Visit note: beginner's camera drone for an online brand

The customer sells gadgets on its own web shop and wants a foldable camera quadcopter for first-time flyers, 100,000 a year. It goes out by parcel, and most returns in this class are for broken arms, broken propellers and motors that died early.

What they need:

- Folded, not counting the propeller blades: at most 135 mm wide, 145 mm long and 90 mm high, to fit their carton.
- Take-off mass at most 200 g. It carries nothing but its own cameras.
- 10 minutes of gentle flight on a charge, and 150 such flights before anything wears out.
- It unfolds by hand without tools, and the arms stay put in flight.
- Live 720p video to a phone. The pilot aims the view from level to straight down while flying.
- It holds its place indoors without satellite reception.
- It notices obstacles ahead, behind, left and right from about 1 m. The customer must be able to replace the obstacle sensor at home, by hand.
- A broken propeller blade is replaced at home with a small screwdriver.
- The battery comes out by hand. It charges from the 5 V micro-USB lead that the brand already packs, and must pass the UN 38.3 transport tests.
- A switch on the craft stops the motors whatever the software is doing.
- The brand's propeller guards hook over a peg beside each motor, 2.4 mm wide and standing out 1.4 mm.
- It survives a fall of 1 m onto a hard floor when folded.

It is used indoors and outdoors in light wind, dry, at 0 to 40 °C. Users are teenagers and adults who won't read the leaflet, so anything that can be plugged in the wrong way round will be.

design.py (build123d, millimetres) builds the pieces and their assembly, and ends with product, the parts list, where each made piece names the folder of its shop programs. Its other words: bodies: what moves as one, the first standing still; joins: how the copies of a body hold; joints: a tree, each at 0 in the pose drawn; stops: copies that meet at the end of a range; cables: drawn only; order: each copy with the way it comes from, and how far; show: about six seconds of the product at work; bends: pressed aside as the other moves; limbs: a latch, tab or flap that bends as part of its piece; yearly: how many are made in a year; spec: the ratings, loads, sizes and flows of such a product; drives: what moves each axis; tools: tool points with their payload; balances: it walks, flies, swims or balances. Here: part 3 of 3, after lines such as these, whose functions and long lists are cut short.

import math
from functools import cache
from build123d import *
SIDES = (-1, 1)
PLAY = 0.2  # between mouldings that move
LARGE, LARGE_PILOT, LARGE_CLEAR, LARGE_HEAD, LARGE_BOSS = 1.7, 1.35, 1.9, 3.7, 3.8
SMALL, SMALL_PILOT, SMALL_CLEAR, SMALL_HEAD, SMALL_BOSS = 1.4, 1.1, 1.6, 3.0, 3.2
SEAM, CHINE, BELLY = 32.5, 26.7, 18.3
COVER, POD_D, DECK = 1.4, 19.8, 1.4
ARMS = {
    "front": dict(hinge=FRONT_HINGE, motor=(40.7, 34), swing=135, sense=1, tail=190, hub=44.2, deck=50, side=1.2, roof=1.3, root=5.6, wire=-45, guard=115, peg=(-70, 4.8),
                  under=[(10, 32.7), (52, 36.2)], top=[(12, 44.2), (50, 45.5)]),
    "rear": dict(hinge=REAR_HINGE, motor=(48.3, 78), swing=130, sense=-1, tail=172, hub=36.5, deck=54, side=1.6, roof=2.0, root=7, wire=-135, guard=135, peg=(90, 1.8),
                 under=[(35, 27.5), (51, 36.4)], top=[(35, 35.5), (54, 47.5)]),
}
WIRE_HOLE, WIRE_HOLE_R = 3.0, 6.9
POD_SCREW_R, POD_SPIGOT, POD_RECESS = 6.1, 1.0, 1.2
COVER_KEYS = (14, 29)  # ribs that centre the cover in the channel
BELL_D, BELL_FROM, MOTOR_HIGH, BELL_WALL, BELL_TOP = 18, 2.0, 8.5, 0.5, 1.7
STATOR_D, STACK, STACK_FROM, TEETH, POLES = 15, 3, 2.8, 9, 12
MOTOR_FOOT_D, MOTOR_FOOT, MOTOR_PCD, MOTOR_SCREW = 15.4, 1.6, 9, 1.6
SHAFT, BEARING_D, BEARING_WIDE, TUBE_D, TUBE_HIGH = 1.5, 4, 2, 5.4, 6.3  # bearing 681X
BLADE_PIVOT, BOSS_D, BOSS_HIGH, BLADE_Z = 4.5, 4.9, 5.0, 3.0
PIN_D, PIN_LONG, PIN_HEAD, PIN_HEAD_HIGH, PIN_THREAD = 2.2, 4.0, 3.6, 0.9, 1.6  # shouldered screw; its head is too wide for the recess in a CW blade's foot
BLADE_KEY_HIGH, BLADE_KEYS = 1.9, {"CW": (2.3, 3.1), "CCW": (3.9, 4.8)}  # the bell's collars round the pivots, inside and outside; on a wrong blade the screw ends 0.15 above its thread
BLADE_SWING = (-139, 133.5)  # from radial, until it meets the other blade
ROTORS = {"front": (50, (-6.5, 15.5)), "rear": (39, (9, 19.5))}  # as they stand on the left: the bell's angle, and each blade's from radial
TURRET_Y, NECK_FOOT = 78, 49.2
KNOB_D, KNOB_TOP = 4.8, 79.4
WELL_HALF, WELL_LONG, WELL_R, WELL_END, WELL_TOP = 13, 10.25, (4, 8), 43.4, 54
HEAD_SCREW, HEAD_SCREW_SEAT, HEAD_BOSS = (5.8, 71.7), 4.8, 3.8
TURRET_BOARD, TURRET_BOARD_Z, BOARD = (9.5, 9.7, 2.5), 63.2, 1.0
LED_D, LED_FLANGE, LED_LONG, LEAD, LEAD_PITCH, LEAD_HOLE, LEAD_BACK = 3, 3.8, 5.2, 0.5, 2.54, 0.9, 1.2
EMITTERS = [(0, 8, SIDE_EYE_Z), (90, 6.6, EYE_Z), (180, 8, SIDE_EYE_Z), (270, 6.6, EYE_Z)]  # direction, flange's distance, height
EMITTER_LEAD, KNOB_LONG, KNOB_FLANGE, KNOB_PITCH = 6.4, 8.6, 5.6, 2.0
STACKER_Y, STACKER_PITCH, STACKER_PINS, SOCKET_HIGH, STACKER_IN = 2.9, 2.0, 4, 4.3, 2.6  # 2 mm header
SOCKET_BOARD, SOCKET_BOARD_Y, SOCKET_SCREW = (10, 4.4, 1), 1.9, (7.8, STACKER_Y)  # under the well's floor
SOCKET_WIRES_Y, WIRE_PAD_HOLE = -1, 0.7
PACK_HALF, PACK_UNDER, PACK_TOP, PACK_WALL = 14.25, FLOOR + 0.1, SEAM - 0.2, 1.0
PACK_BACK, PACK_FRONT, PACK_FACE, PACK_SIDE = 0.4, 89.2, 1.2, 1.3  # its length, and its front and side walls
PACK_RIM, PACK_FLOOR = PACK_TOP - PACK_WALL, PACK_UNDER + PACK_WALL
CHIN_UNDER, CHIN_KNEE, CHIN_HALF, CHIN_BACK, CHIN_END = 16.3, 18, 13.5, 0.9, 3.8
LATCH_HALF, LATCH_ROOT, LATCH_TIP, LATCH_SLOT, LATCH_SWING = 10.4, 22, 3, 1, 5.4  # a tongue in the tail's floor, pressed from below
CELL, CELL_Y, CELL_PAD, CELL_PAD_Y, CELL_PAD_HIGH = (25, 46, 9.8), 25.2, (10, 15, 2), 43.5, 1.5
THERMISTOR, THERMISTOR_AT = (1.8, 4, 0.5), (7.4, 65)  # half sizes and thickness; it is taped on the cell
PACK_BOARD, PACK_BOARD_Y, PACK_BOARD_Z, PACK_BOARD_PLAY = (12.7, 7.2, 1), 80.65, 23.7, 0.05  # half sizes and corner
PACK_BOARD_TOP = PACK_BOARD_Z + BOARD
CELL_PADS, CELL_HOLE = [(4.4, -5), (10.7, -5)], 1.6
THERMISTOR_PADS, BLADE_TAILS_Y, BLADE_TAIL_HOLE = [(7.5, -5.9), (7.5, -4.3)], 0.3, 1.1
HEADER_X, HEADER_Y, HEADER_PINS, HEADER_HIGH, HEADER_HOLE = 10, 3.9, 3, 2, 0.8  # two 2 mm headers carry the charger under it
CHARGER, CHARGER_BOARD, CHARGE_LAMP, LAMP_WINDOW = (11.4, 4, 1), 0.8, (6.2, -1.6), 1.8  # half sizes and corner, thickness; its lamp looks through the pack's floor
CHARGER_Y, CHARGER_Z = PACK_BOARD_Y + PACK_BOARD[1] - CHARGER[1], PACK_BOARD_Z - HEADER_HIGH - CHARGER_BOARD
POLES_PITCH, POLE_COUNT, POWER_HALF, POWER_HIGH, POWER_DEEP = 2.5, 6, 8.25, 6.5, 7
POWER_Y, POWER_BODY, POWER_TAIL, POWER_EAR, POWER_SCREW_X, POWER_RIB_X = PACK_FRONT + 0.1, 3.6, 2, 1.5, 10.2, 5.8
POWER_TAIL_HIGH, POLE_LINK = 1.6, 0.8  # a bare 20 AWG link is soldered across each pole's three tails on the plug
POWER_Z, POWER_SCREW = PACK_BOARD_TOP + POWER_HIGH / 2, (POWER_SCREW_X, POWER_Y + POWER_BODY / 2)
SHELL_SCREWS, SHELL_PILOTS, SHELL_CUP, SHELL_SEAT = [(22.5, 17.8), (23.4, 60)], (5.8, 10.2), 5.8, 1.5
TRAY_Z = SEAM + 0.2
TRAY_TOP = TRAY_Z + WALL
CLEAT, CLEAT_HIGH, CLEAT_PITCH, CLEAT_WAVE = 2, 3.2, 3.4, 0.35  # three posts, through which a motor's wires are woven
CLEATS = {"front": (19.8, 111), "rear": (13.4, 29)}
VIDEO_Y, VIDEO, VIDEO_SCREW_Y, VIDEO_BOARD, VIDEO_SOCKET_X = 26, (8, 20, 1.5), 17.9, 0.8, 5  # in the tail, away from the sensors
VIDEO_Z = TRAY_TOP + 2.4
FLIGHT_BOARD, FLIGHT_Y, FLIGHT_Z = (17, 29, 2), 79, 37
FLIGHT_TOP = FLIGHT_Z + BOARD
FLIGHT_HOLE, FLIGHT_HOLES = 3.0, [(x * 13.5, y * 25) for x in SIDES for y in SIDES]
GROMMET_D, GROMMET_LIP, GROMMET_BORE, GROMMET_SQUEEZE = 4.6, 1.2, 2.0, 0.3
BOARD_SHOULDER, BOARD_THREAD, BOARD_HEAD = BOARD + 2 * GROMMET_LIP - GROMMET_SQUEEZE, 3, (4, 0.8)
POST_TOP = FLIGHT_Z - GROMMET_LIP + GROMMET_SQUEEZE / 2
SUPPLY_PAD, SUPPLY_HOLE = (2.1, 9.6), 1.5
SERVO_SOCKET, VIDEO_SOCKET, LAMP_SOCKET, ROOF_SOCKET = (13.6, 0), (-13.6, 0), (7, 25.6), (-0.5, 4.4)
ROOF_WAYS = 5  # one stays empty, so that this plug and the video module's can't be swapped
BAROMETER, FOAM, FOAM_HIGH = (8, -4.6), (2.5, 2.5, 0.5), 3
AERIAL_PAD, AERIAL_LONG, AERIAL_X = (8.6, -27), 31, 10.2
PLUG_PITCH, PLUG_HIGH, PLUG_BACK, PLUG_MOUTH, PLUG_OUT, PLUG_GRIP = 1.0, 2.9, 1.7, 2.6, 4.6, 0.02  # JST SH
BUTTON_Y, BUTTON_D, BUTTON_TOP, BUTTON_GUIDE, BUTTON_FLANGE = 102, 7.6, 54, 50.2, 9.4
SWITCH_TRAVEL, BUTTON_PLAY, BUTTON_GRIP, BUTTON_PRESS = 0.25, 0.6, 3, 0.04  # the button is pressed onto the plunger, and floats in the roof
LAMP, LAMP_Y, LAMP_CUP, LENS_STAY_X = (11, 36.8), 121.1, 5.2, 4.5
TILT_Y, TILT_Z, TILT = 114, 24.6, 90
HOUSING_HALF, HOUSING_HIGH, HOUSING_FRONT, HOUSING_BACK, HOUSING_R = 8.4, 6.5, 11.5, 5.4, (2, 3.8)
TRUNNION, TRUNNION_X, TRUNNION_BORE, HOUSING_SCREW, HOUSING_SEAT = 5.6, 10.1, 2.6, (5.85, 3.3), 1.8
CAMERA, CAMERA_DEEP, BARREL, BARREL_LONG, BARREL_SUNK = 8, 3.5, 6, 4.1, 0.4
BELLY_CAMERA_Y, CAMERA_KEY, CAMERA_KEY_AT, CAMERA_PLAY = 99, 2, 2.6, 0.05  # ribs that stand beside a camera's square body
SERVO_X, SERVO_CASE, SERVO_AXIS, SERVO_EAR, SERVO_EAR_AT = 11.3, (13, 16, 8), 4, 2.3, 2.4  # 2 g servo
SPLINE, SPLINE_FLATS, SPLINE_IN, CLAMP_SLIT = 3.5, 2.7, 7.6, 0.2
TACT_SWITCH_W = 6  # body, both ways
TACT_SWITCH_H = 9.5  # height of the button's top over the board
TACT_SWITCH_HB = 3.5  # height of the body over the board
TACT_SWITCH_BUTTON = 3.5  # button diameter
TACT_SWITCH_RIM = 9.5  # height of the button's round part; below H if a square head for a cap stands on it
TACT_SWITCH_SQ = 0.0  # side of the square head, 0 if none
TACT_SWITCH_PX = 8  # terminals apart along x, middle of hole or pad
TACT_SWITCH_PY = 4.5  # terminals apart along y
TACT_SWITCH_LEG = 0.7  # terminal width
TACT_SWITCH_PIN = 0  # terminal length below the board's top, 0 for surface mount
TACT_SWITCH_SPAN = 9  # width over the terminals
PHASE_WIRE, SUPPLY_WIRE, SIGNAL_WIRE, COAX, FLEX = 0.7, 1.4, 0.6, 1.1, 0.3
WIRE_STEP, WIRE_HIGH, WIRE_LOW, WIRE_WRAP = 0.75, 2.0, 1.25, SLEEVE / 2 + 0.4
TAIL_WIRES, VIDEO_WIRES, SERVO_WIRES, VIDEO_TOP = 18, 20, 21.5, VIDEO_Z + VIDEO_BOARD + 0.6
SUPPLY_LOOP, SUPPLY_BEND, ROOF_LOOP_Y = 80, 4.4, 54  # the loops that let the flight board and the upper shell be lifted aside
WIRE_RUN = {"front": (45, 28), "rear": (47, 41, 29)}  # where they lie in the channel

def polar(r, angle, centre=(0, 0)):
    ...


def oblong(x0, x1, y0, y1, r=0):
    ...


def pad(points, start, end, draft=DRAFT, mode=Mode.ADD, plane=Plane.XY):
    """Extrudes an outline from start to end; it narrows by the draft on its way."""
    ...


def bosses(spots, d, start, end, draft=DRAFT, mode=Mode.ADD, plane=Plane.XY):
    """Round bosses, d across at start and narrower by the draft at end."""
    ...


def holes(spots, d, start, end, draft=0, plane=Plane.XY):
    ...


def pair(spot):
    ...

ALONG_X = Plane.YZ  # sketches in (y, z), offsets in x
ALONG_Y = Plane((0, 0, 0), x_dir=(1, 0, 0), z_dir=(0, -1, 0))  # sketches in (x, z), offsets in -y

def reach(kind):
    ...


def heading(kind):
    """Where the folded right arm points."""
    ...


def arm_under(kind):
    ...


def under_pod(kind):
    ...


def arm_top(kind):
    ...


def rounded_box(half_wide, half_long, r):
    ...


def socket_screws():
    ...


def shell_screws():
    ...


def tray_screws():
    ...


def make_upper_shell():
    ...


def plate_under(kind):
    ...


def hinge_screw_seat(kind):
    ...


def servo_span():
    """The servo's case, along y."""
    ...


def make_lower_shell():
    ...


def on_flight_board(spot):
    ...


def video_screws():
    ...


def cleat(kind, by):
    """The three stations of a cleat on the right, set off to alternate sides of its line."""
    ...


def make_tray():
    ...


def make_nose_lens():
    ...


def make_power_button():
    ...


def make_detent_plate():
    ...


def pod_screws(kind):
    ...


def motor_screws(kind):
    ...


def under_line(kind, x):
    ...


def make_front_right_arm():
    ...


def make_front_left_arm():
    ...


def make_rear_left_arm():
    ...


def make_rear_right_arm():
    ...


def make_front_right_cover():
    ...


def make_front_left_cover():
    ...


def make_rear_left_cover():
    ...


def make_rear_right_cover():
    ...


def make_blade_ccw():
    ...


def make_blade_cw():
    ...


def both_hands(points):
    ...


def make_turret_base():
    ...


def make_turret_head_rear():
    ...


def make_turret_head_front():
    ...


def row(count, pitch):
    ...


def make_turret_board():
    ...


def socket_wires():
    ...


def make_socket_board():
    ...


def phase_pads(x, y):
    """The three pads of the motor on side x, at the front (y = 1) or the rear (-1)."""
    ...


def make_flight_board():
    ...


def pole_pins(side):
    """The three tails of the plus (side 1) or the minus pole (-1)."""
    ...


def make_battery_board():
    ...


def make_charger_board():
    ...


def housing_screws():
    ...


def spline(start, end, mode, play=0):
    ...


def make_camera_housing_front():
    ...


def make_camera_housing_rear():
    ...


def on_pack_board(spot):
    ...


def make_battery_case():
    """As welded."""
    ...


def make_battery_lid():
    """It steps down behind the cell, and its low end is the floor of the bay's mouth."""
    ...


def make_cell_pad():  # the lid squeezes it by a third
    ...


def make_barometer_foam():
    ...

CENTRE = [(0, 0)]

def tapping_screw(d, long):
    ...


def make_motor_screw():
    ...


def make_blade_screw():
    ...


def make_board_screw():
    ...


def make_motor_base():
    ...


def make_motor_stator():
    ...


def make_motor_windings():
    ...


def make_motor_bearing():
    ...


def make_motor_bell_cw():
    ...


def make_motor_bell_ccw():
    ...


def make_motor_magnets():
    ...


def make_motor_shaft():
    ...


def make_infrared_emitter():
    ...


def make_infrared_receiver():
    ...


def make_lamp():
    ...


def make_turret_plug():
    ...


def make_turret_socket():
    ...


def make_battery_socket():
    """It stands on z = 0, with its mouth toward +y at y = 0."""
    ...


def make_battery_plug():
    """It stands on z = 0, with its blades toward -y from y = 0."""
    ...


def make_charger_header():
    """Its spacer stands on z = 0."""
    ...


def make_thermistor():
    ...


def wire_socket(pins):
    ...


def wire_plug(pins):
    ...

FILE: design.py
def make_tact_switch_body():
    side, pin = TACT_SWITCH_W / 2, TACT_SWITCH_PX / 2
    leg = [(side - 0.3, 1), (side - 0.3, 1.3), (side + 0.7, 1.3), (side + 0.7, 0.3), (TACT_SWITCH_SPAN / 2, 0.3), (TACT_SWITCH_SPAN / 2, 0), (side + 0.4, 0), (side + 0.4, 1)]
    if TACT_SWITCH_PIN:  # kinked, so that it holds in the board until it is soldered
        leg = [(side - 0.3, 1), (side - 0.3, 1.3), (pin + 0.15, 1.3), (pin + 0.15, 0), (TACT_SWITCH_SPAN / 2, -1), (pin + 0.15, -2), (pin + 0.1, -TACT_SWITCH_PIN),
               (pin - 0.1, -TACT_SWITCH_PIN), (pin - 0.15, -2), (TACT_SWITCH_SPAN / 2 - 0.3, -1), (pin - 0.15, 0), (pin - 0.15, 1)]
    with BuildPart() as body:
        with Locations((0, 0, (TACT_SWITCH_HB - 0.4) / 2)):
            Box(TACT_SWITCH_W, TACT_SWITCH_W, TACT_SWITCH_HB - 0.4)
        with Locations((0, 0, TACT_SWITCH_HB - 0.2)):
            Box(TACT_SWITCH_W - 0.3, TACT_SWITCH_W - 0.3, 0.4)  # the steel cover
        with Locations(*[(s * 0.38 * TACT_SWITCH_W, t * 0.38 * TACT_SWITCH_W, TACT_SWITCH_HB + 0.1) for s in (-1, 1) for t in (-1, 1)]):
            Cylinder(0.07 * TACT_SWITCH_W, 0.2)  # the pegs that rivet it on
        with Locations((0, 0, TACT_SWITCH_HB)):
            Cylinder(TACT_SWITCH_BUTTON / 2 + 0.1, 2.6, mode=Mode.SUBTRACT)
        for y in (-TACT_SWITCH_PY / 2, TACT_SWITCH_PY / 2):
            with BuildSketch(Plane.XZ.offset(y)):
                with BuildLine():
                    Polyline(*leg, close=True)
                make_face()
                mirror(about=Plane.YZ)
            extrude(amount=TACT_SWITCH_LEG / 2, both=True)
    return body.part


def make_tact_switch_button():
    with BuildPart() as button:
        with Locations((0, 0, TACT_SWITCH_HB - 0.8)):
            Cylinder(TACT_SWITCH_BUTTON / 2, TACT_SWITCH_RIM - TACT_SWITCH_HB + 0.8, align=(Align.CENTER, Align.CENTER, Align.MIN))
        chamfer(button.faces().sort_by(Axis.Z)[-1].edges(), 0.15)
        if TACT_SWITCH_SQ:
            with Locations((0, 0, (TACT_SWITCH_RIM + TACT_SWITCH_H) / 2)):
                Box(TACT_SWITCH_SQ, TACT_SWITCH_SQ, TACT_SWITCH_H - TACT_SWITCH_RIM)  # a cap presses onto it
    return button.part


def make_grommet():
    with BuildPart() as grommet:
        bosses(CENTRE, GROMMET_D, -GROMMET_LIP, BOARD + GROMMET_LIP, 0)
        chamfer(grommet.edges().filter_by(GeomType.CIRCLE), 0.4)
        holes(CENTRE, GROMMET_D + 1, 0, BOARD)
        bosses(CENTRE, FLIGHT_HOLE, 0, BOARD, 0)
        holes(CENTRE, GROMMET_BORE, -GROMMET_LIP, BOARD + GROMMET_LIP)
    return grommet.part


def make_camera_module():
    """It looks along +z from the shoulder under its lens barrel."""
    with BuildPart() as camera:
        pad(rounded_box(CAMERA / 2, CAMERA / 2, 0.5), 0, -CAMERA_DEEP, 0)
        bosses(CENTRE, BARREL, 0, BARREL_LONG, 0)
        holes(CENTRE, BARREL - 1.4, BARREL_LONG, BARREL_LONG - 0.6, 60)
    return camera.part


def make_video_module():
    with BuildPart() as module:
        pad(rounded_box(*VIDEO), 0, VIDEO_BOARD, 0)
        pad(oblong(-4.5, 4.5, -2, 13, 0.5), VIDEO_BOARD, VIDEO_BOARD + 1.8, 0)  # the radio's shield
        pad(oblong(-3.5, 3.5, -13, -6), VIDEO_BOARD, VIDEO_BOARD + 0.9, 0)  # image processor
        for points in both_hands(oblong(VIDEO_SOCKET_X - 2.4, VIDEO_SOCKET_X + 2.4, VIDEO[1] - 3.6, VIDEO[1] - 0.6)):  # the cameras' sockets
            pad(points, VIDEO_BOARD, VIDEO_BOARD + 1.2, 0)
        holes([(0, side * VIDEO_SCREW_Y) for side in SIDES], SMALL_CLEAR, 0, VIDEO_BOARD)
    return module.part


def make_servo_case():
    deep, long, thick = SERVO_CASE
    back, ear = SERVO_AXIS - long, SERVO_X + SERVO_EAR_AT
    with BuildPart() as case:
        pad(oblong(back, SERVO_AXIS, -thick / 2, thick / 2, 0.6), SERVO_X, SERVO_X + deep, 0, plane=ALONG_X)
        pad(oblong(back - SERVO_EAR, SERVO_AXIS + SERVO_EAR, -thick / 2 + 0.5, thick / 2 - 0.5, 0.6), ear, ear + 1, 0, plane=ALONG_X)
        bosses(CENTRE, SPLINE + 2.6, SERVO_X, TRUNNION_X + 0.3, 0, plane=ALONG_X)
        holes(CENTRE, SPLINE + 0.1, TRUNNION_X, SERVO_X + 3, plane=ALONG_X)
    return case.part


def make_servo_output():
    with BuildPart() as output:
        spline(SPLINE_IN, TRUNNION_X + 0.1, Mode.ADD)
        bosses(CENTRE, SPLINE, TRUNNION_X + 0.1, SERVO_X + 2.95, 0, plane=ALONG_X)
    return output.part


def make_cell():
    with BuildPart() as cell:
        pad(oblong(-CELL[0] / 2, CELL[0] / 2, 0, CELL[2], 1.5), 0, -CELL[1], 0, plane=ALONG_Y)
    return cell.part


# Where the copies stand

CORNERS = [("front", 1), ("front", -1), ("rear", 1), ("rear", -1)]  # motors 1 to 4
UP, DOWN, FORWARD, BACKWARD = [0, 0, 1], [0, 0, -1], [0, 1, 0], [0, -1, 0]
UNDER, AFT, FORE = Rot(X=180), Rot(X=90), Rot(X=-90)  # turn +z down, toward the tail, toward the nose


def title(kind, side):
    return f"{kind} {'right' if side > 0 else 'left'}"


def hand(kind, side):
    """1 if the arm opens anticlockwise, seen from above; its rotor turns the other way."""
    return side * ARMS[kind]["sense"]


def bell_name(kind, side):
    return f"Motor bell {'CW' if hand(kind, side) > 0 else 'CCW'}-{1 if kind == 'front' else 2}"


def on_side(side, spot):
    return side * spot[0], spot[1]


def turned(side, angle):
    return angle if side > 0 else 180 - angle


def arm_place(kind, side):
    return Pos(*on_side(side, ARMS[kind]["hinge"])) * Rot(Z=turned(side, heading(kind)))


def plate_place(kind, side):
    return Pos(*on_side(side, ARMS[kind]["hinge"]), plate_under(kind)) * Rot(Z=turned(side, ARMS[kind]["tail"]))


def motor_place(kind, side):
    return arm_place(kind, side) * Pos(reach(kind), 0, ARMS[kind]["deck"])


def bell_place(kind, side):
    return Pos(*on_side(side, ARMS[kind]["motor"]), ARMS[kind]["deck"]) * Rot(Z=turned(-side, ROTORS[kind][0]))


def blade_turns(kind, side):
    return [-side * angle for angle in ROTORS[kind][1]]


def blade_places(kind, side):
    return [bell_place(kind, side) * Rot(Z=half) * Pos(BLADE_PIVOT, 0, MOTOR_HIGH) * Rot(Z=turn) for half, turn in zip((180, 0), blade_turns(kind, side))]


TURRET = Pos(0, TURRET_Y)
TILT_AXIS = Pos(0, TILT_Y, TILT_Z)
ON_BOARD = Pos(0, FLIGHT_Y, FLIGHT_TOP)
SERVO_PLUG, VIDEO_PLUG = ON_BOARD * Pos(*SERVO_SOCKET) * Rot(Z=90), ON_BOARD * Pos(*VIDEO_SOCKET) * Rot(Z=-90)
ROOF_PLUG = ON_BOARD * Pos(*ROOF_SOCKET)
LAMP_PLUGS = [ON_BOARD * Pos(*spot) * Rot(Z=180) for spot in pair(LAMP_SOCKET)]


# Cables


def lead(d, colour, *stops):
    """Each stop is (body, point), or (body, point, direction) where the way is given."""
    points = [Vector(stop[1]) for stop in stops]
    through = []
    for k, (stop, here) in enumerate(zip(stops, points)):
        back = (here - points[k - 1]).normalized() if k else Vector()
        on = (points[k + 1] - here).normalized() if k + 1 < len(points) else Vector()
        way = Vector(stop[2]) if len(stop) > 2 else back + on
        through.append([stop[0], [round(v, 2) for v in here], [round(v, 3) for v in way.normalized()]])
    return {"d": d, "finish": colour, "through": through}


def fixed(*points):
    return [("frame", *point) if isinstance(point[0], tuple) else ("frame", point) for point in points]


def phase_wire(kind, side, k):
    """From the motor, along the arm's channel, round the hub's sleeve behind its guard, free across the shoulder, through a cleat on the tray, and in a loop to its pad.

    The free span is drawn at its longest. As the arm opens, it bows by 8 mm of slack inside a rear shoulder, and curls to a radius of 3.5 beside a front hub.
    """
    limb, name, long = ARMS[kind], title(kind, side) + " arm", reach(kind)
    sign, deck, step = hand(kind, side), limb["deck"], (k - 1) * WIRE_STEP

    def on_arm(x, y, z, *way):
        turn = Rot(Z=turned(side, heading(kind)))
        return name, tuple((arm_place(kind, side) * Pos(x, sign * y, z)).position), *(tuple((turn * Pos(u, sign * v)).position) for u, v in way)

    def channel(x):
        return under_line(kind, x) + COVER + WIRE_HIGH + step

    def inside(x, y, z, *way):
        return ("frame", (side * x, y, z), *((side * u, v, w) for u, v, w in way))

    hole = polar(WIRE_HOLE_R, limb["wire"], (long, 0))
    x, y = polar(-step, limb["wire"] + 180, hole)
    stops = [on_arm(*polar(WIRE_HOLE_R - 0.4 + step / 2, limb["wire"] + 6 * (k - 1), (long, 0)), deck + STACK_FROM - 0.9), on_arm(x, y, deck - DECK), on_arm(x, y, deck - DECK - 2)]
    stops += [on_arm(long, -1.6, channel(long) + 1.2), on_arm(long - 9, 0, channel(long) + 1)] if kind == "front" else [on_arm(long - 7.5, -1.6 - step, channel(long) + 3.4)]
    stops += [on_arm(x, 0, channel(x) + 0.1) for x in (*WIRE_RUN[kind], COVER_KEYS[0])]
    high, laid = arm_under(kind) + COVER + WIRE_LOW + step, TRAY_TOP + WIRE_LOW + step
    stops += [on_arm(7.5, 0.2, high, (-1, 0))]
    stops += [on_arm(*polar(WIRE_WRAP, angle), high, polar(1, angle + 90)) for angle in (40, 20 + limb["guard"] / 2, limb["guard"])]
    woven = [inside(x, y, laid, FORWARD) for x, y in cleat(kind, -CLEAT_WAVE)]
    pad_x, pad_y = on_flight_board(phase_pads(1, 1)[k] if kind == "front" else phase_pads(1, -1)[2 - k])
    over = FLIGHT_TOP + 4 + (step if kind == "rear" else -step)
    if kind == "rear":
        stops += [inside(25, 13, high + 2, (-1, 0.25, 0.25)), inside(17.6, 18, laid), *woven, inside(TAIL_WIRES, FLIGHT_Y - FLIGHT_BOARD[1], over, FORWARD), inside(TAIL_WIRES - 1, pad_y - 4.5, over, (-0.3, 1, 0))]
    else:
        x, y = CLEATS[kind]
        y += CLEAT_PITCH + 1
        stops += [inside(x + 0.4, y - 2 * CLEAT_PITCH - 2.6, laid, (-0.7, 1, 0)), *woven, inside(x, y + (over - laid) / 2, (over + laid) / 2, UP), inside(x, y, over, BACKWARD)]
        stops += [inside(TAIL_WIRES, pad_y + 5, over, (-0.3, -1, 0))]
    return lead(PHASE_WIRE, "copper", *stops, inside(pad_x, pad_y, FLIGHT_TOP, (0, 0, -1)))


def mouth(place):
    """Where the wires leave a plug, and their way into it."""
    return tuple((place * Pos(0, -PLUG_OUT, PLUG_HIGH / 2)).position), tuple(Plane(place).y_dir)

def supply_leads():
    """The battery plug's two leads, which are soldered to the flight board before it goes in; the cell's tabs; the thermistor's leads."""
    leads, tail, low = [], POWER_Y + POWER_BODY + POWER_TAIL, TRAY_TOP + 1.2
    for side, colour, tab, sense in zip(SIDES, ("black silicone", "red silicone"), CELL_PADS, THERMISTOR_PADS):
        (x, y), pole, out = on_flight_board(on_side(side, SUPPLY_PAD)), side * 1.5 * POLES_PITCH, side * (SUPPLY_PAD[0] + 2 * SUPPLY_BEND)
        up = (side * 5.4, 0, low - POWER_Z)
        leads.append(lead(SUPPLY_WIRE, colour, *fixed(((pole, tail, POWER_Z), FORWARD), ((pole + up[0] / 2, tail + SUPPLY_BEND, POWER_Z + up[2] / 2), up), ((pole + up[0], tail, low), BACKWARD),
                                                      ((out, SUPPLY_LOOP, low), BACKWARD), (((out + x) / 2, SUPPLY_LOOP - SUPPLY_BEND, low), (-side, 0, 0)), ((x, SUPPLY_LOOP, low), FORWARD),
                                                      ((x, y - 4.5, low), FORWARD), ((x, y, FLIGHT_Z - 0.4), (0, 1, 0.9)))))
        leads.append(lead(SUPPLY_WIRE, colour, ("pack", (tab[0], CELL_Y + CELL[1], PACK_BOARD_TOP + SUPPLY_BEND), FORWARD), ("pack", (*on_pack_board(tab), PACK_BOARD_TOP), DOWN)))
        x, y, z = THERMISTOR_AT[0] + side * 0.9, THERMISTOR_AT[1] + THERMISTOR[1], PACK_FLOOR + CELL[2] + SIGNAL_WIRE / 2 + 0.05
        leads.append(lead(SIGNAL_WIRE, "black pvc", ("pack", (x, y, z), FORWARD), ("pack", (x, CELL_Y + CELL[1], z), FORWARD), ("pack", (*on_pack_board(sense), PACK_BOARD_TOP), DOWN)))
    return leads


def pole_links():
    """They share each lead's current among its pole's three blades."""
    y, z = POWER_Y + POWER_BODY + POWER_TAIL / 2, POWER_Z + (POWER_TAIL_HIGH + POLE_LINK) / 2
    return [lead(POLE_LINK, "tin", *fixed(*((x, y, z) for x, _ in pole_pins(side)))) for side in SIDES]


def plugged_leads():
    """Lamps, servo, video module, and the turret's socket under the roof. Black is the return and red the supply; the servo's and the video module's black wires go to pin 1."""
    leads = []
    for (x, z), place in zip(pair(LAMP), LAMP_PLUGS):
        (plug_x, plug_y, plug_z), way = mouth(place)
        for side, colour in zip(SIDES, ("black pvc", "red pvc")):
            ends = ((x + side * LEAD_PITCH / 2, LAMP_Y - 3, z), way), ((plug_x + side * PLUG_PITCH / 2, plug_y, plug_z), way)
            leads.append(lead(SIGNAL_WIRE, colour, *fixed(*ends)))
    (x, y, z), way = mouth(SERVO_PLUG)
    for step, colour in zip(row(3, PLUG_PITCH), ("white pvc", "red pvc", "black pvc")):
        side = SERVO_WIRES + step
        leads.append(lead(SIGNAL_WIRE, colour, *fixed(((side, servo_span()[0], TILT_Z), BACKWARD), (side, 92, TILT_Z + 1), (side + 1, 86.5, SEAM),
                                                      (side + 2.5, y + 3, z - 2), ((x, y - step, z), way))))
    (x, y, z), way = mouth(VIDEO_PLUG)
    for step, colour in zip(row(4, PLUG_PITCH), ("yellow pvc", "white pvc", "red pvc", "black pvc")):
        high, end = z + 0.7 * step, VIDEO_Y + 11 - 1.5 * step
        leads.append(lead(SIGNAL_WIRE, colour, *fixed(((0.8 - VIDEO[0], end, VIDEO_TOP - 0.3), (-1, 0, 0)), ((-TAIL_WIRES + 1, VIDEO_Y + 19, high), (-0.6, 1, 0)), ((-VIDEO_WIRES, 55, high), FORWARD),
                                                      ((-VIDEO_WIRES, 66, high), FORWARD), ((x - 3.6 - step / 2, y - 3.5, high), FORWARD), ((x, y + step, z), way))))
    (x, y, z), way = mouth(ROOF_PLUG)
    for step, pin, (hole, _), colour in zip(row(4, PLUG_PITCH), row(ROOF_WAYS, PLUG_PITCH)[1:], socket_wires(), ("black pvc", "white pvc", "yellow pvc", "red pvc")):
        start, under = TURRET_Y + SOCKET_WIRES_Y, WELL_END - BOARD
        leads.append(lead(SIGNAL_WIRE, colour, *fixed(((hole, start, under), DOWN), ((hole, start - 1.9, under - 1.9), BACKWARD), ((step, 66, z + 2.4), (0, -1, 0.2)), ((step, ROOF_LOOP_Y + 2.2, z + 4.4), BACKWARD),
                                                      ((step, ROOF_LOOP_Y, z + 2.2), DOWN), ((step, ROOF_LOOP_Y + 2.2, z), FORWARD), ((x + pin, y, z), way))))
    return leads


def camera_leads():
    """Micro coax through the nose camera's hollow trunnion, and flat flex from the belly camera."""
    sockets, under_board = VIDEO_Y + VIDEO[1] - 0.6, FLIGHT_Y - FLIGHT_BOARD[1] + 2.5
    camera_back, belly_back = HOUSING_FRONT - BARREL_SUNK - BARREL_LONG - CAMERA_DEEP, BELLY + BARREL_SUNK + BARREL_LONG + CAMERA_DEEP
    return [
        lead(COAX, "black pvc", ("camera", (-1, TILT_Y + camera_back, TILT_Z), (-0.5, -1, 0)), ("camera", (-5.5, TILT_Y, TILT_Z), (-1, 0, 0)),
             *fixed(((-TRUNNION_X, TILT_Y, TILT_Z), (-1, 0, 0)), ((-14.5, TILT_Y, TILT_Z + 5), UP), (-15, 110, TRAY_TOP + 1.2), (-16.6, 104, TRAY_TOP + 1.2),
                    (-14.5, 94, TRAY_TOP + 0.7), (-13, 72, TRAY_TOP + 0.7), ((-VIDEO_SOCKET_X, under_board, TRAY_TOP + 0.7), BACKWARD), ((-VIDEO_SOCKET_X, sockets, VIDEO_TOP), BACKWARD))),
        lead(FLEX, "amber film", *fixed(((0, BELLY_CAMERA_Y - 2, belly_back), UP), ((0, BELLY_CAMERA_Y - 2, TRAY_Z - 1), UP), ((0, 94, TRAY_TOP + 0.3), BACKWARD), ((0, 72, TRAY_TOP + 0.3), BACKWARD),
                                        ((VIDEO_SOCKET_X, under_board, TRAY_TOP + 0.3), BACKWARD), ((VIDEO_SOCKET_X, sockets, VIDEO_TOP), BACKWARD))),
    ]


def aerials():
    """The receiver's quarter-wave wire, and the video module's coax; both are taped to the tray."""
    x, y = on_flight_board(AERIAL_PAD)
    return [
        lead(SIGNAL_WIRE, "white pvc", *fixed(((x, y, FLIGHT_TOP), UP), ((x, y - 3, FLIGHT_TOP + 2.8), BACKWARD), ((AERIAL_X, y - 18, TRAY_TOP + SIGNAL_WIRE / 2), BACKWARD),
                                              (AERIAL_X, y + 3.4 - AERIAL_LONG, TRAY_TOP + SIGNAL_WIRE / 2))),
        lead(COAX, "grey pvc", *fixed(((-4.5, VIDEO_Y + 7, VIDEO_TOP), (-1, -0.5, 0)), ((0.4 - AERIAL_X, VIDEO_Y + 2, VIDEO_TOP - 0.6), (-0.2, -1, -0.4)),
                                      ((-AERIAL_X, VIDEO_Y - 6, TRAY_TOP + COAX / 2), BACKWARD), ((-AERIAL_X, 6, TRAY_TOP + COAX / 2), BACKWARD))),
    ]


if __name__ == "__main__":
    base, stator, windings, bearing = make_motor_base(), make_motor_stator(), make_motor_windings(), make_motor_bearing()
    bell_cw, bell_ccw = make_motor_bell_cw(), make_motor_bell_ccw()
    magnets, shaft, motor_screw = make_motor_magnets(), make_motor_shaft(), make_motor_screw()
    plate, blade_ccw, blade_cw, blade_screw = make_detent_plate(), make_blade_ccw(), make_blade_cw(), make_blade_screw()
    grommet, board_screw, header = make_grommet(), make_board_screw(), make_charger_header()
    camera, lamp, emitter, lamp_socket, lamp_plug = make_camera_module(), make_lamp(), make_infrared_emitter(), wire_socket(2), wire_plug(2)
    screw_17x6 = tapping_screw(LARGE, 6)
    screw_14x8, screw_14x6, screw_14x4 = tapping_screw(SMALL, 8), tapping_screw(SMALL, 6), tapping_screw(SMALL, 4)
    assembly = Compound(children=[
        Location() * make_lower_shell(),  # Lower shell-1
        Location() * make_upper_shell(),  # Upper shell-1
        Location() * make_tray(),  # Tray-1
        Location() * make_nose_lens(),  # Nose lens-1
        *[Pos(x, LAMP_Y, z) * FORE * lamp for x, z in pair(LAMP)],  # Lamp
        Pos(0, BUTTON_Y) * make_power_button(),  # Power button-1
        *[Pos(*on_side(side, ARMS[kind]["hinge"]), hinge_screw_seat(kind)) * UNDER * screw_17x6 for kind, side in CORNERS],  # Hinge screw
        *[Pos(*spot, SEAM - SHELL_SEAT) * UNDER * screw_17x6 for spot in shell_screws()],  # Shell screw
        *[Pos(*spot, TRAY_TOP) * screw_17x6 for spot in tray_screws()],  # Tray screw
        *[plate_place(*corner) * plate for corner in CORNERS],  # Detent plate
        arm_place("front", 1) * make_front_right_arm(),  # Front right arm-1
        arm_place("front", -1) * make_front_left_arm(),  # Front left arm-1
        arm_place("rear", 1) * make_rear_right_arm(),  # Rear right arm-1
        arm_place("rear", -1) * make_rear_left_arm(),  # Rear left arm-1
        arm_place("front", 1) * make_front_right_cover(),  # Front right cover-1
        arm_place("front", -1) * make_front_left_cover(),  # Front left cover-1
        arm_place("rear", 1) * make_rear_right_cover(),  # Rear right cover-1
        arm_place("rear", -1) * make_rear_left_cover(),  # Rear left cover-1
        *[arm_place(kind, side) * Pos(*spot, under_pod(kind) + POD_RECESS) * UNDER * screw_14x6 for kind, side in CORNERS for spot in pod_screws(kind)],  # Cover screw
        *[arm_place(kind, side) * Pos(*spot, ARMS[kind]["deck"] - DECK) * UNDER * motor_screw for kind, side in CORNERS for spot in motor_screws(kind)],  # Motor screw
        *[motor_place(*corner) * base for corner in CORNERS],  # Motor base
        *[motor_place(*corner) * stator for corner in CORNERS],  # Motor stator
        *[motor_place(*corner) * windings for corner in CORNERS],  # Motor windings
        *[motor_place(*corner) * Pos(Z=z) * bearing for corner in CORNERS for z in (1, TUBE_HIGH - BEARING_WIDE)],  # Motor bearing
        *[bell_place(*corner) * bell_cw for corner in CORNERS if hand(*corner) > 0],  # Motor bell CW
        *[bell_place(*corner) * bell_ccw for corner in CORNERS if hand(*corner) < 0],  # Motor bell CCW
        *[bell_place(*corner) * magnets for corner in CORNERS],  # Motor magnets
        *[bell_place(*corner) * shaft for corner in CORNERS],  # Motor shaft
        *[place * blade_cw for corner in CORNERS if hand(*corner) > 0 for place in blade_places(*corner)],  # Blade CW
        *[place * blade_ccw for corner in CORNERS if hand(*corner) < 0 for place in blade_places(*corner)],  # Blade CCW
        *[place * blade_screw for corner in CORNERS for place in blade_places(*corner)],  # Blade screw
        Pos(0, FLIGHT_Y, FLIGHT_Z) * make_flight_board(),  # Flight board-1
        *[Pos(*on_flight_board(spot), FLIGHT_Z) * grommet for spot in FLIGHT_HOLES],  # Grommet
        *[Pos(*on_flight_board(spot), POST_TOP) * board_screw for spot in FLIGHT_HOLES],  # Board screw
        ON_BOARD * Pos(*BAROMETER) * make_barometer_foam(),  # Barometer foam-1
        Pos(0, BUTTON_Y, FLIGHT_TOP) * Rot(Z=90) * make_tact_switch_body(),  # Power switch-1
        Pos(0, BUTTON_Y, FLIGHT_TOP) * make_tact_switch_button(),  # Switch plunger-1
        TURRET * Pos(0, SOCKET_BOARD_Y, WELL_END - BOARD) * make_socket_board(),  # Socket board-1
        TURRET * Pos(0, STACKER_Y, WELL_END) * make_turret_socket(),  # Turret socket-1
        *[Pos(*spot, WELL_END - BOARD) * UNDER * screw_14x4 for spot in socket_screws()],  # Socket screw
        ROOF_PLUG * wire_socket(ROOF_WAYS),  # Roof socket-1
        ROOF_PLUG * wire_plug(ROOF_WAYS),  # Roof plug-1
        SERVO_PLUG * wire_socket(3),  # Servo socket-1
        SERVO_PLUG * wire_plug(3),  # Servo plug-1
        VIDEO_PLUG * wire_socket(4),  # Video socket-1
        VIDEO_PLUG * wire_plug(4),  # Video plug-1
        *[place * lamp_socket for place in LAMP_PLUGS],  # Lamp socket
        *[place * lamp_plug for place in LAMP_PLUGS],  # Lamp plug
        Pos(0, VIDEO_Y, VIDEO_Z) * make_video_module(),  # Video module-1
        *[Pos(*spot, VIDEO_Z + VIDEO_BOARD) * screw_14x4 for spot in video_screws()],  # Module screw
        Pos(0, POWER_Y, PACK_BOARD_TOP) * make_battery_plug(),  # Battery plug-1
        *[Pos(*spot, PACK_BOARD_TOP + POWER_EAR) * screw_14x6 for spot in pair(POWER_SCREW)],  # Plug screw
        Pos(0, BELLY_CAMERA_Y, BELLY + BARREL_SUNK + BARREL_LONG) * UNDER * camera,  # Belly camera-1
        TILT_AXIS * Pos(Y=HOUSING_FRONT - BARREL_SUNK - BARREL_LONG) * FORE * camera,  # Nose camera-1
        TILT_AXIS * make_camera_housing_front(),  # Camera housing front-1
        TILT_AXIS * make_camera_housing_rear(),  # Camera housing rear-1
        *[TILT_AXIS * Pos(x, -HOUSING_SEAT, z) * AFT * screw_14x6 for x, z in housing_screws()],  # Housing screw
        TILT_AXIS * make_servo_case(),  # Tilt servo-1
        TILT_AXIS * make_servo_output(),  # Servo output-1
        TURRET * make_turret_base(),  # Turret base-1
        TURRET * make_turret_head_rear(),  # Turret head rear-1
        TURRET * Rot(Z=180) * make_turret_head_front(),  # Turret head front-1
        *[TURRET * Pos(x, HEAD_SCREW_SEAT, z) * FORE * screw_14x8 for x, z in pair(HEAD_SCREW)],  # Turret screw
        TURRET * Pos(Z=TURRET_BOARD_Z) * make_turret_board(),  # Turret board-1
        *[TURRET * Rot(Z=angle) * Pos(distance, 0, z) * emitter for angle, distance, z in EMITTERS],  # Infrared emitter
        TURRET * Pos(Z=KNOB_TOP - KNOB_LONG) * make_infrared_receiver(),  # Infrared receiver-1
        TURRET * Pos(0, STACKER_Y, TURRET_BOARD_Z) * make_turret_plug(),  # Turret plug-1
        Location() * make_battery_case(),  # Battery case-1
        Location() * make_battery_lid(),  # Battery lid-1
        Pos(0, CELL_Y, PACK_FLOOR) * make_cell(),  # Cell-1
        Pos(0, CELL_PAD_Y, PACK_FLOOR + CELL[2]) * make_cell_pad(),  # Cell pad-1
        Pos(*THERMISTOR_AT, PACK_FLOOR + CELL[2]) * make_thermistor(),  # Thermistor-1
        Pos(0, PACK_BOARD_Y, PACK_BOARD_Z) * make_battery_board(),  # Battery board-1
        Pos(0, PACK_FRONT, PACK_BOARD_TOP) * make_battery_socket(),  # Battery socket-1
        Pos(0, CHARGER_Y, CHARGER_Z) * make_charger_board(),  # Charger board-1
        *[Pos(*on_pack_board(spot), CHARGER_Z + CHARGER_BOARD) * header for spot in pair((HEADER_X, HEADER_Y))],  # Charger header
    ])


# The product

GREY, BLACK = "#646b73 plastic", "#1d1e20 plastic"
MOTOR = "brushless outrunner motor 1503, 5000 KV, 3.7 V, 4.5 A, shaft 1.5, bell keyed to its blades"
SERVO = "micro servo 2 g, 3.7 V, coreless motor, acetal gears 250:1, potentiometer, output with two flats, 0.02 N m"
TACT = "tactile switch 6 x 6 x 9.5, surface mount, 1.6 N"
CAMERA_MODULE = "camera module 8 x 8, 720p, 120 degree lens, 2.8 V"
ROTOR_RATED, ROTOR_PEAK, ROTOR_RPM = 0.004, 0.008, 12000  # it hovers at 8,000 rpm on 0.0033 N m
THRUST, PLUG_FORCE = 0.87, 20  # newtons: one rotor at full throttle on a full cell (0.76 at half charge), and the most that a JST SH plug takes to go in
FLYING = {title(kind, side) + " arm": ARMS[kind]["swing"] for kind, side in CORNERS[::-1]}


def made(name, material="ABS", finish=BLACK, **more):
    return {name: {"folder": name.lower().replace(" ", "_"), "material": material, "finish": finish, **more}}


def bought(name, what, material, finish, grams, **more):
    return {name: {"bought": what, "material": material, "finish": finish, "grams": grams, **more}}


def tapped(spots, z0, z1, male=False):
    return [{"male": male, "d": MOTOR_SCREW, "pitch": 0.35, "from": [*spot, z0], "to": [*spot, z1]} for spot in spots]


def copies(name, *numbers):
    return [f"{name}-{n}" for n in numbers]


def put(names, way=None, travel=30):
    return {"put": [names] if isinstance(names, str) else names, **({"from": way, "travel": travel} if way else {})}


def built_aside(name, *steps):
    return {"group": name, "steps": list(steps)}


pieces = {
    **made("Upper shell", "PC-ABS", GREY), **made("Lower shell"), **made("Tray"), **made("Nose lens", "PC", "clear"), **made("Power button", finish=GREY),
    **made("Detent plate", "acetal (POM)", flexible=True),
    **{name: entry for corner in CORNERS for piece, material in (("arm", "PA6-GF30"), ("cover", "ABS"))
       for name, entry in made(f"{title(*corner).capitalize()} {piece}", material).items()},
    **made("Blade CW", "PA6", "#2c2d30 plastic"), **made("Blade CCW", "PA6", "#2c2d30 plastic"),
    **made("Turret base"), **made("Turret head rear"), **made("Turret head front"), **made("Camera housing front"), **made("Camera housing rear"),
    **made("Battery case", set=True), **made("Battery lid"),
    **made("Cell pad", "foam", "black foam"), **made("Barometer foam", "foam", "black foam"),
    **{name: entry for use in ("Flight", "Turret", "Socket", "Battery", "Charger") for name, entry in made(f"{use} board", "FR4", "green").items()},
    **bought("Battery plug", "battery blade connector, male, 6 blades, 2.5 mm pitch, 7 A a blade, gold over nickel, two screw ears", "PA9T and brass", "black plastic", 1.1),
    **bought("Battery socket", "battery blade connector, female, right angle, 6 twin contacts, 2.5 mm pitch, 7 A a contact, gold over nickel", "PA9T and copper alloy", "black plastic", 1.1),
    **bought("Charger header", "pin header 1x3, 2 mm pitch, 2 mm spacer, 2 A", "PA9T and brass", "black plastic", 0.06),
    **bought("Thermistor", "film NTC thermistor 10k, 0.5 mm thick, with two leads", "polyimide", "amber film", 0.05),
    **bought("Motor base", MOTOR, "aluminium", "#c9bba8 anodised", 0.7, threads=tapped([polar(MOTOR_PCD / 2, 90 * k) for k in range(4)], 0, MOTOR_FOOT)),
    **bought("Motor stator", MOTOR, "silicon steel", "steel", 1.9), **bought("Motor windings", MOTOR, "copper", "copper", 1.2),
    **bought("Motor bearing", MOTOR, "steel", "steel", 0.12), **bought("Motor magnets", MOTOR, "NdFeB", "nickel", 0.9), **bought("Motor shaft", MOTOR, "steel", "steel", 0.14),
    **{name: entry for way in BLADE_KEYS
       for name, entry in bought(f"Motor bell {way}", MOTOR, "aluminium and steel", "#e3d2bd anodised", 1.95, threads=tapped(pair((BLADE_PIVOT, 0)), MOTOR_HIGH, MOTOR_HIGH - BELL_TOP)).items()},
    **bought("Tilt servo", SERVO, "ABS", "#2a3f8f plastic", 1.9), **bought("Servo output", SERVO, "acetal", "white plastic", 0.1),
    **bought("Nose camera", CAMERA_MODULE, "plastic and glass", "black plastic", 0.5), **bought("Belly camera", CAMERA_MODULE, "plastic and glass", "black plastic", 0.5),
    **bought("Video module", "Wi-Fi video and optical flow module 2.4 GHz, 3.7 V, 1 W, two camera inputs", "FR4", "#1f4f8a plastic", 2.4),
    **bought("Cell", "lithium polymer pouch cell 102545, 3.7 V, 1200 mAh, 15 C", "foil pouch, lithium polymer", "silver foil", 22.5),
    **bought("Lamp", "white LED 3 mm, 3 V, 20 mA", "epoxy", "clear", 0.1),
    **bought("Infrared emitter", "infrared LED 3 mm, 940 nm, 1.3 V, 20 mA", "epoxy", "#23263a plastic", 0.1),
    **bought("Infrared receiver", "infrared receiver module 38 kHz, 940 nm, 3 V, round 5 mm body with a black all-round lens, three leads at 2 mm", "epoxy", "black plastic", 0.25),
    **bought("Power switch", TACT, "pa6", "black plastic", 0.25), **bought("Switch plunger", TACT, "pom", "grey plastic", 0.025),
    **bought("Turret socket", "board-to-board connector, female 1x4, 2 mm pitch, 4.3 mm high, 2 A", "phosphor bronze", "black plastic", 0.1),
    **bought("Turret plug", "board-to-board connector, male 1x4, 2 mm pitch, 20 mm pins, 2 A", "brass", "gold", 0.3),
    **{name: entry for use, pins in (("Lamp", 2), ("Servo", 3), ("Video", 4), ("Roof", ROOF_WAYS)) for half in ("socket", "plug")
       for name, entry in bought(f"{use} {half}", f"JST SH {half}, {pins} pins, 1 A", "PA6", "white plastic", 0.05).items()},
    **bought("Grommet", "silicone damping grommet for a 3 mm hole, 1 mm board, bore 2", "silicone", "#d9822b rubber", 0.05),
    **bought("Blade screw", "shoulder screw M1.6, shoulder 2.2 x 4, head 3.6, cross recess, locking patch", "steel", "blackened steel", 0.2, threads=tapped(CENTRE, 0, -PIN_THREAD, True)),
    **bought("Board screw", "thread-forming shoulder screw 1.4 x 3, shoulder 2 x 3.1, cross recess", "steel", "blackened steel", 0.19,
             threads=[{"male": True, "d": SMALL, "pitch": -0.45, "from": [0, 0, 0], "to": [0, 0, -BOARD_THREAD]}]),
    **{f"{use} screw": {"bought": size, "finish": "blackened steel"} for size, uses in {
        "TAPPING 1.7x6": ["Hinge", "Shell", "Tray"], "TAPPING 1.4x8": ["Turret"], "TAPPING 1.4x6": ["Cover", "Housing", "Plug"],
        "TAPPING 1.4x4": ["Module", "Socket"], "ISO7045 M1.6x3": ["Motor"]}.items() for use in uses},
}

bodies = {
    "frame": ["Lower shell-1"],
    "camera": ["Camera housing front-1", "Camera housing rear-1", "Nose camera-1", "Servo output-1", *copies("Housing screw", 1, 2)],
    "pack": ["Battery case-1", "Battery lid-1", "Cell-1", "Cell pad-1", "Thermistor-1", "Battery board-1", "Battery socket-1", "Charger board-1", *copies("Charger header", 1, 2)],
    "button": ["Power button-1", "Switch plunger-1"],
}
joints = [
    {"name": "camera tilt", "type": "hinge", "on": "frame", "moves": "camera", "at": [0, TILT_Y, TILT_Z], "axis": [-1, 0, 0], "range": [0, TILT]},
    {"name": "battery", "type": "slide", "on": "frame", "moves": "pack", "at": [0, 0, TILT_Z], "axis": BACKWARD, "range": [0, PACK_FRONT + 1], "comes_out": True,
     "after": {"latch": LATCH_SWING}, "holds_by": ["Battery case-1", "Lower shell-1"]},
    {"name": "power button", "type": "slide", "on": "frame", "moves": "button", "at": [0, BUTTON_Y, BUTTON_TOP], "axis": DOWN, "range": [0, SWITCH_TRAVEL],
     "holds_by": ["Switch plunger-1", "Power switch-1"]},
]
stops = [{"joint": "battery", "at": 0, "between": ["Battery case-1", "Lower shell-1"]}]
drives = [{"joint": "camera tilt", "by": ["Tilt servo-1", "Servo output-1"], "rated": 0.007, "peak": 0.02, "speed": 45}]
limbs = [{"name": "latch", "of": "Battery case-1", "at": [0, LATCH_ROOT, PACK_UNDER + PACK_WALL / 2], "axis": [-1, 0, 0], "range": [0, LATCH_SWING],
          "box": [[-LATCH_HALF - LATCH_SLOT / 2, LATCH_TIP - LATCH_SLOT / 2, CHIN_UNDER], [LATCH_HALF + LATCH_SLOT / 2, LATCH_ROOT, PACK_FLOOR + 0.5]]}]
bends, locked, arm_groups, blades, straight, spin = [], [], [], [], {}, {}
for n, (kind, side) in enumerate(CORNERS, 1):
    name, two, sign = title(kind, side), (2 * n - 1, 2 * n), hand(kind, side)
    beam, leg = f"{name.capitalize()} arm-1", f"{name.capitalize()} cover-1"
    still = [f"Motor base-{n}", f"Motor stator-{n}", f"Motor windings-{n}", *copies("Motor bearing", *two)]
    turning = [bell_name(kind, side), f"Motor magnets-{n}", f"Motor shaft-{n}"]
    bodies[f"{name} arm"] = [beam, leg, *still, *copies("Motor screw", *two), *copies("Cover screw", *two)]
    bodies[f"{name} rotor"] = turning + copies("Blade screw", *two)
    rear_first = {"after": {title("rear", side) + " arm": ARMS["rear"]["swing"]}} if kind == "front" else {}
    joints.append({"name": f"{name} arm", "type": "hinge", "on": "frame", "moves": f"{name} arm", "at": [*on_side(side, ARMS[kind]["hinge"]), arm_top(kind)],
                   "axis": [0, 0, sign], "range": [0, ARMS[kind]["swing"]], "holds_by": [f"Detent plate-{n}", leg], "lifted": True, **rear_first})
    joints.append({"name": f"{name} rotor", "type": "hinge", "on": f"{name} arm", "moves": f"{name} rotor", "at": list(bell_place(kind, side).position),
                   "axis": [0, 0, -sign], "after": FLYING})
    stops += [{"joint": f"{name} arm", "at": end, "between": [beam, "Upper shell-1"]} for end in (0, ARMS[kind]["swing"])]
    bends.append([f"Detent plate-{n}", leg])
    locked += [[part, into, "glue"] for use, into in (("Motor", still[0]), ("Blade", turning[0])) for part in copies(f"{use} screw", *two)]  # thread locker
    drives.append({"joint": f"{name} rotor", "by": [f"Motor base-{n}", turning[0]], "rated": ROTOR_RATED, "peak": ROTOR_PEAK, "speed": 6 * ROTOR_RPM})
    spin[f"{name} rotor"] = 1800
    pair_of_blades = copies("Blade CW" if sign > 0 else "Blade CCW", *((1, 2) if kind == "front" else (3, 4)))
    for k, (blade, place, turn) in enumerate(zip(pair_of_blades, blade_places(kind, side), blade_turns(kind, side)), 1):
        pivot, radial = f"{name} blade {k}", sign * turn
        bodies[pivot], straight[pivot] = [blade], radial
        joints.append({"name": pivot, "type": "hinge", "on": f"{name} rotor", "moves": pivot, "at": list(place.position), "axis": [0, 0, -sign],
                       "range": [radial + end for end in BLADE_SWING], "after": FLYING, "holds_by": "load"})
    blades += pair_of_blades
    arm_groups.append(built_aside(f"{name} arm", put(beam), put(still + turning, UP), put(copies("Motor screw", *two), DOWN),
                                  put(leg, DOWN), put(copies("Cover screw", *two), DOWN)))
beside_turret = ["Blade CW-2", "Blade CCW-2"]

product = {
    "name": "Foldable camera quadcopter with obstacle turret",
    "yearly": 100000,
    "balances": True,
    "pieces": pieces,
    "bodies": bodies,
    "joins": [
        *[[part, "Flight board-1", "solder"] for part in ("Power switch-1", "Roof socket-1", "Servo socket-1", "Video socket-1", *copies("Lamp socket", 1, 2))],
        *[[f"{use} plug-{n}", f"{use} socket-{n}", "press"] for use, n in (("Servo", 1), ("Video", 1), ("Roof", 1), ("Turret", 1), ("Lamp", 1), ("Lamp", 2))],  # they hold by their contacts' springs
        *[[part, "Turret board-1", "solder"] for part in ("Infrared receiver-1", "Turret plug-1", *copies("Infrared emitter", 1, 2, 3, 4))],
        ["Turret socket-1", "Socket board-1", "solder"], ["Battery socket-1", "Battery board-1", "solder"],
        *[[part, board, "solder"] for part in copies("Charger header", 1, 2) for board in ("Battery board-1", "Charger board-1")],
        *[[part, "Nose lens-1", "glue"] for part in copies("Lamp", 1, 2)],
        ["Barometer foam-1", "Flight board-1", "glue"], ["Belly camera-1", "Lower shell-1", "glue"], ["Nose camera-1", "Camera housing front-1", "glue"],
        ["Power button-1", "Switch plunger-1", "press"], ["Turret base-1", "Upper shell-1", "snap"],
        ["Cell-1", "Battery case-1", "glue"], ["Cell pad-1", "Cell-1", "glue"], ["Thermistor-1", "Cell-1", "glue"],
        *locked,
        ["Battery lid-1", "Battery case-1", "weld"],  # ultrasonic, along the energy directors on the case's rim and on its tail
    ],
    "joints": joints,
    "stops": stops,
    "limbs": limbs,
    "bends": bends,
    "drives": drives,
    "tools": [{"on": "Nose camera-1", "at": [0, TILT_Y + HOUSING_FRONT, TILT_Z], "payload_kg": 0}],
    # Rails
    #   VBAT  3.7 V, 5 A hovering, 14 A at full throttle (16 A on a full cell): cell, 25 A fuse and protection (26 A at the least) on the battery board,
    #         blade connector of 21 A a pole (three blades, linked at the plug), 20 AWG leads, flight board J1. The pack is charged out of the craft
    #   VBUS  5 V, 0.5 A, from the micro-USB socket on the pack's charger board, through two headers to the battery board; a thermistor on the cell watches the charge
    #   VSYS  3.7 V, VBAT behind the power switch Q1: four bridges, servo, video module, lamps
    #   +3V0  3.0 V, 0.1 A, from VBAT through the switch Q3 and the regulator U2: controller, inertial sensor, barometer, receiver, turret
    # Loads and inputs
    #   motors 1 to 4: 4 A peak each, bridges of 5 A (Q11 to Q46) commutated by U11 to U41, three 28 AWG wires each, soldered from above at J11 to J41; no brakes or encoders.
    #         A blocked rotor gives no zero crossings, and its controller then switches the bridge off
    #   tilt servo: 0.2 A, pulses from U1, three wires to J2; its potentiometer is inside
    #   video module: 0.3 A, serial link, four wires to J3; the nose camera on micro coax and the belly camera on flat flex
    #   lamps: 20 mA each, switched by Q4, two wires each to J5 and J6
    #   turret: four emitters and one receiver under its own controller, four pins into the socket board, and four wires from there to J4, on a bus of their own
    #   stop: the handset's stop command ends the pulses to all four bridges. The power button pulls U1's reset pin, whatever its program is doing;
    #         HOLD then falls and Q1 cuts the drives
    "cables": [phase_wire(kind, side, k) for kind, side in CORNERS for k in range(3)] + supply_leads() + pole_links() + plugged_leads() + camera_leads() + aerials(),
    "order": [
        put("Lower shell-1"),
        put("Belly camera-1", UP),
        built_aside("camera", put("Camera housing front-1"), put("Nose camera-1", BACKWARD), put(["Tilt servo-1", "Servo output-1"], BACKWARD),
                    put("Camera housing rear-1", BACKWARD), put(copies("Housing screw", 1, 2), BACKWARD)),
        put("@camera", UP),
        put(copies("Detent plate", 1, 2, 3, 4), UP),
        put("Battery plug-1", UP),
        put(copies("Plug screw", 1, 2), UP),
        put("Tray-1", UP),
        put(copies("Tray screw", *range(1, 6)), UP),
        put("Video module-1", UP),
        put(copies("Module screw", 1, 2), UP),
        built_aside("flight board", put("Flight board-1"), put(["Power switch-1", "Switch plunger-1"], UP),
                    put(["Roof socket-1", "Servo socket-1", "Video socket-1", *copies("Lamp socket", 1, 2)], UP),
                    put("Barometer foam-1", UP), put(copies("Grommet", 1, 2, 3, 4), UP)),
        put("@flight board", UP),
        put(copies("Board screw", 1, 2, 3, 4), UP),
        put("Servo plug-1", [1, 0, 0], 6),
        put("Video plug-1", [-1, 0, 0], 6),
        {"put": ["Roof plug-1"], "path": [[0, -PLUG_MOUTH - 0.7, 0], [0, 0, 20]]},
        built_aside("lamps", put("Nose lens-1"), put(copies("Lamp", 1, 2), BACKWARD)),
        put("@lamps", UP),
        put(copies("Lamp plug", 1, 2), FORWARD, 6),
        *[step for group in arm_groups[::-1] for step in (group, put("@" + group["group"], UP, 70))],
        put("Power button-1", UP),
        built_aside("socket board", put("Socket board-1"), put("Turret socket-1", UP)),
        built_aside("roof", put("Upper shell-1"), put("@socket board", DOWN), put(copies("Socket screw", 1, 2), DOWN)),
        put("@roof", UP, 40),
        put(copies("Hinge screw", 1, 2, 3, 4) + copies("Shell screw", 1, 2, 3, 4), DOWN, 40),
        built_aside("turret board", put("Turret board-1"), put("Infrared receiver-1", UP), put(copies("Infrared emitter", 1, 2, 3, 4), UP),
                    put("Turret plug-1", DOWN)),
        built_aside("turret", put("Turret base-1"), put("@turret board", UP), put("Turret head rear-1", BACKWARD),
                    put("Turret head front-1", FORWARD), put(copies("Turret screw", 1, 2), FORWARD)),
        put("@turret", UP, 40),
        {"put": beside_turret, "path": [[0, 0, BLADE_KEY_HIGH + PLAY], [0, -21, 21]]},  # off the bell's collar first
        put([blade for blade in blades if blade not in beside_turret], UP),
        put(copies("Blade screw", *range(1, 9)), UP),
        built_aside("battery board", put("Battery board-1"), put("Battery socket-1", UP), put(copies("Charger header", 1, 2), DOWN), put("Charger board-1", DOWN)),
        built_aside("pack", put("Battery case-1"), put("Cell-1", UP), put("@battery board", UP), put(["Cell pad-1", "Thermistor-1"], UP), put("Battery lid-1", UP)),
        put("@pack", BACKWARD, PACK_FRONT + 5),
    ],
    "show": [
        {"move": {"latch": LATCH_SWING}, "seconds": 0.1},
        {"move": {"battery": PACK_FRONT / 2}, "seconds": 0.4},
        {"move": {"battery": 0}, "seconds": 0.4},
        {"move": {"latch": 0}, "seconds": 0.1},
        {"move": {name: end for name, end in FLYING.items() if name.startswith("rear")}, "seconds": 0.8},
        {"move": {name: end for name, end in FLYING.items() if name.startswith("front")}, "seconds": 0.8},
        {"move": {"power button": SWITCH_TRAVEL}, "seconds": 0.2},
        {"move": {"power button": 0}, "light": True, "seconds": 0.2},
        {"move": {**straight, **{name: turn / 5 for name, turn in spin.items()}}, "seconds": 0.8},
        {"move": {**spin, "camera tilt": TILT}, "seconds": 1.4, "steady": True},
        {"move": {**{name: 2 * turn for name, turn in spin.items()}, "camera tilt": 0}, "seconds": 1.4, "steady": True},
    ],
    "spec": {
        "grams": 150,
        "volts": 3.7, "watts": 20, "run_hours": 0.17,
        "loads": [*({"on": bell_name(*corner), "newtons": THRUST, "way": UP} for corner in CORNERS),
                  *({"on": f"Lamp socket-{n}", "newtons": PLUG_FORCE, "way": BACKWARD} for n in (1, 2))],
    },
}
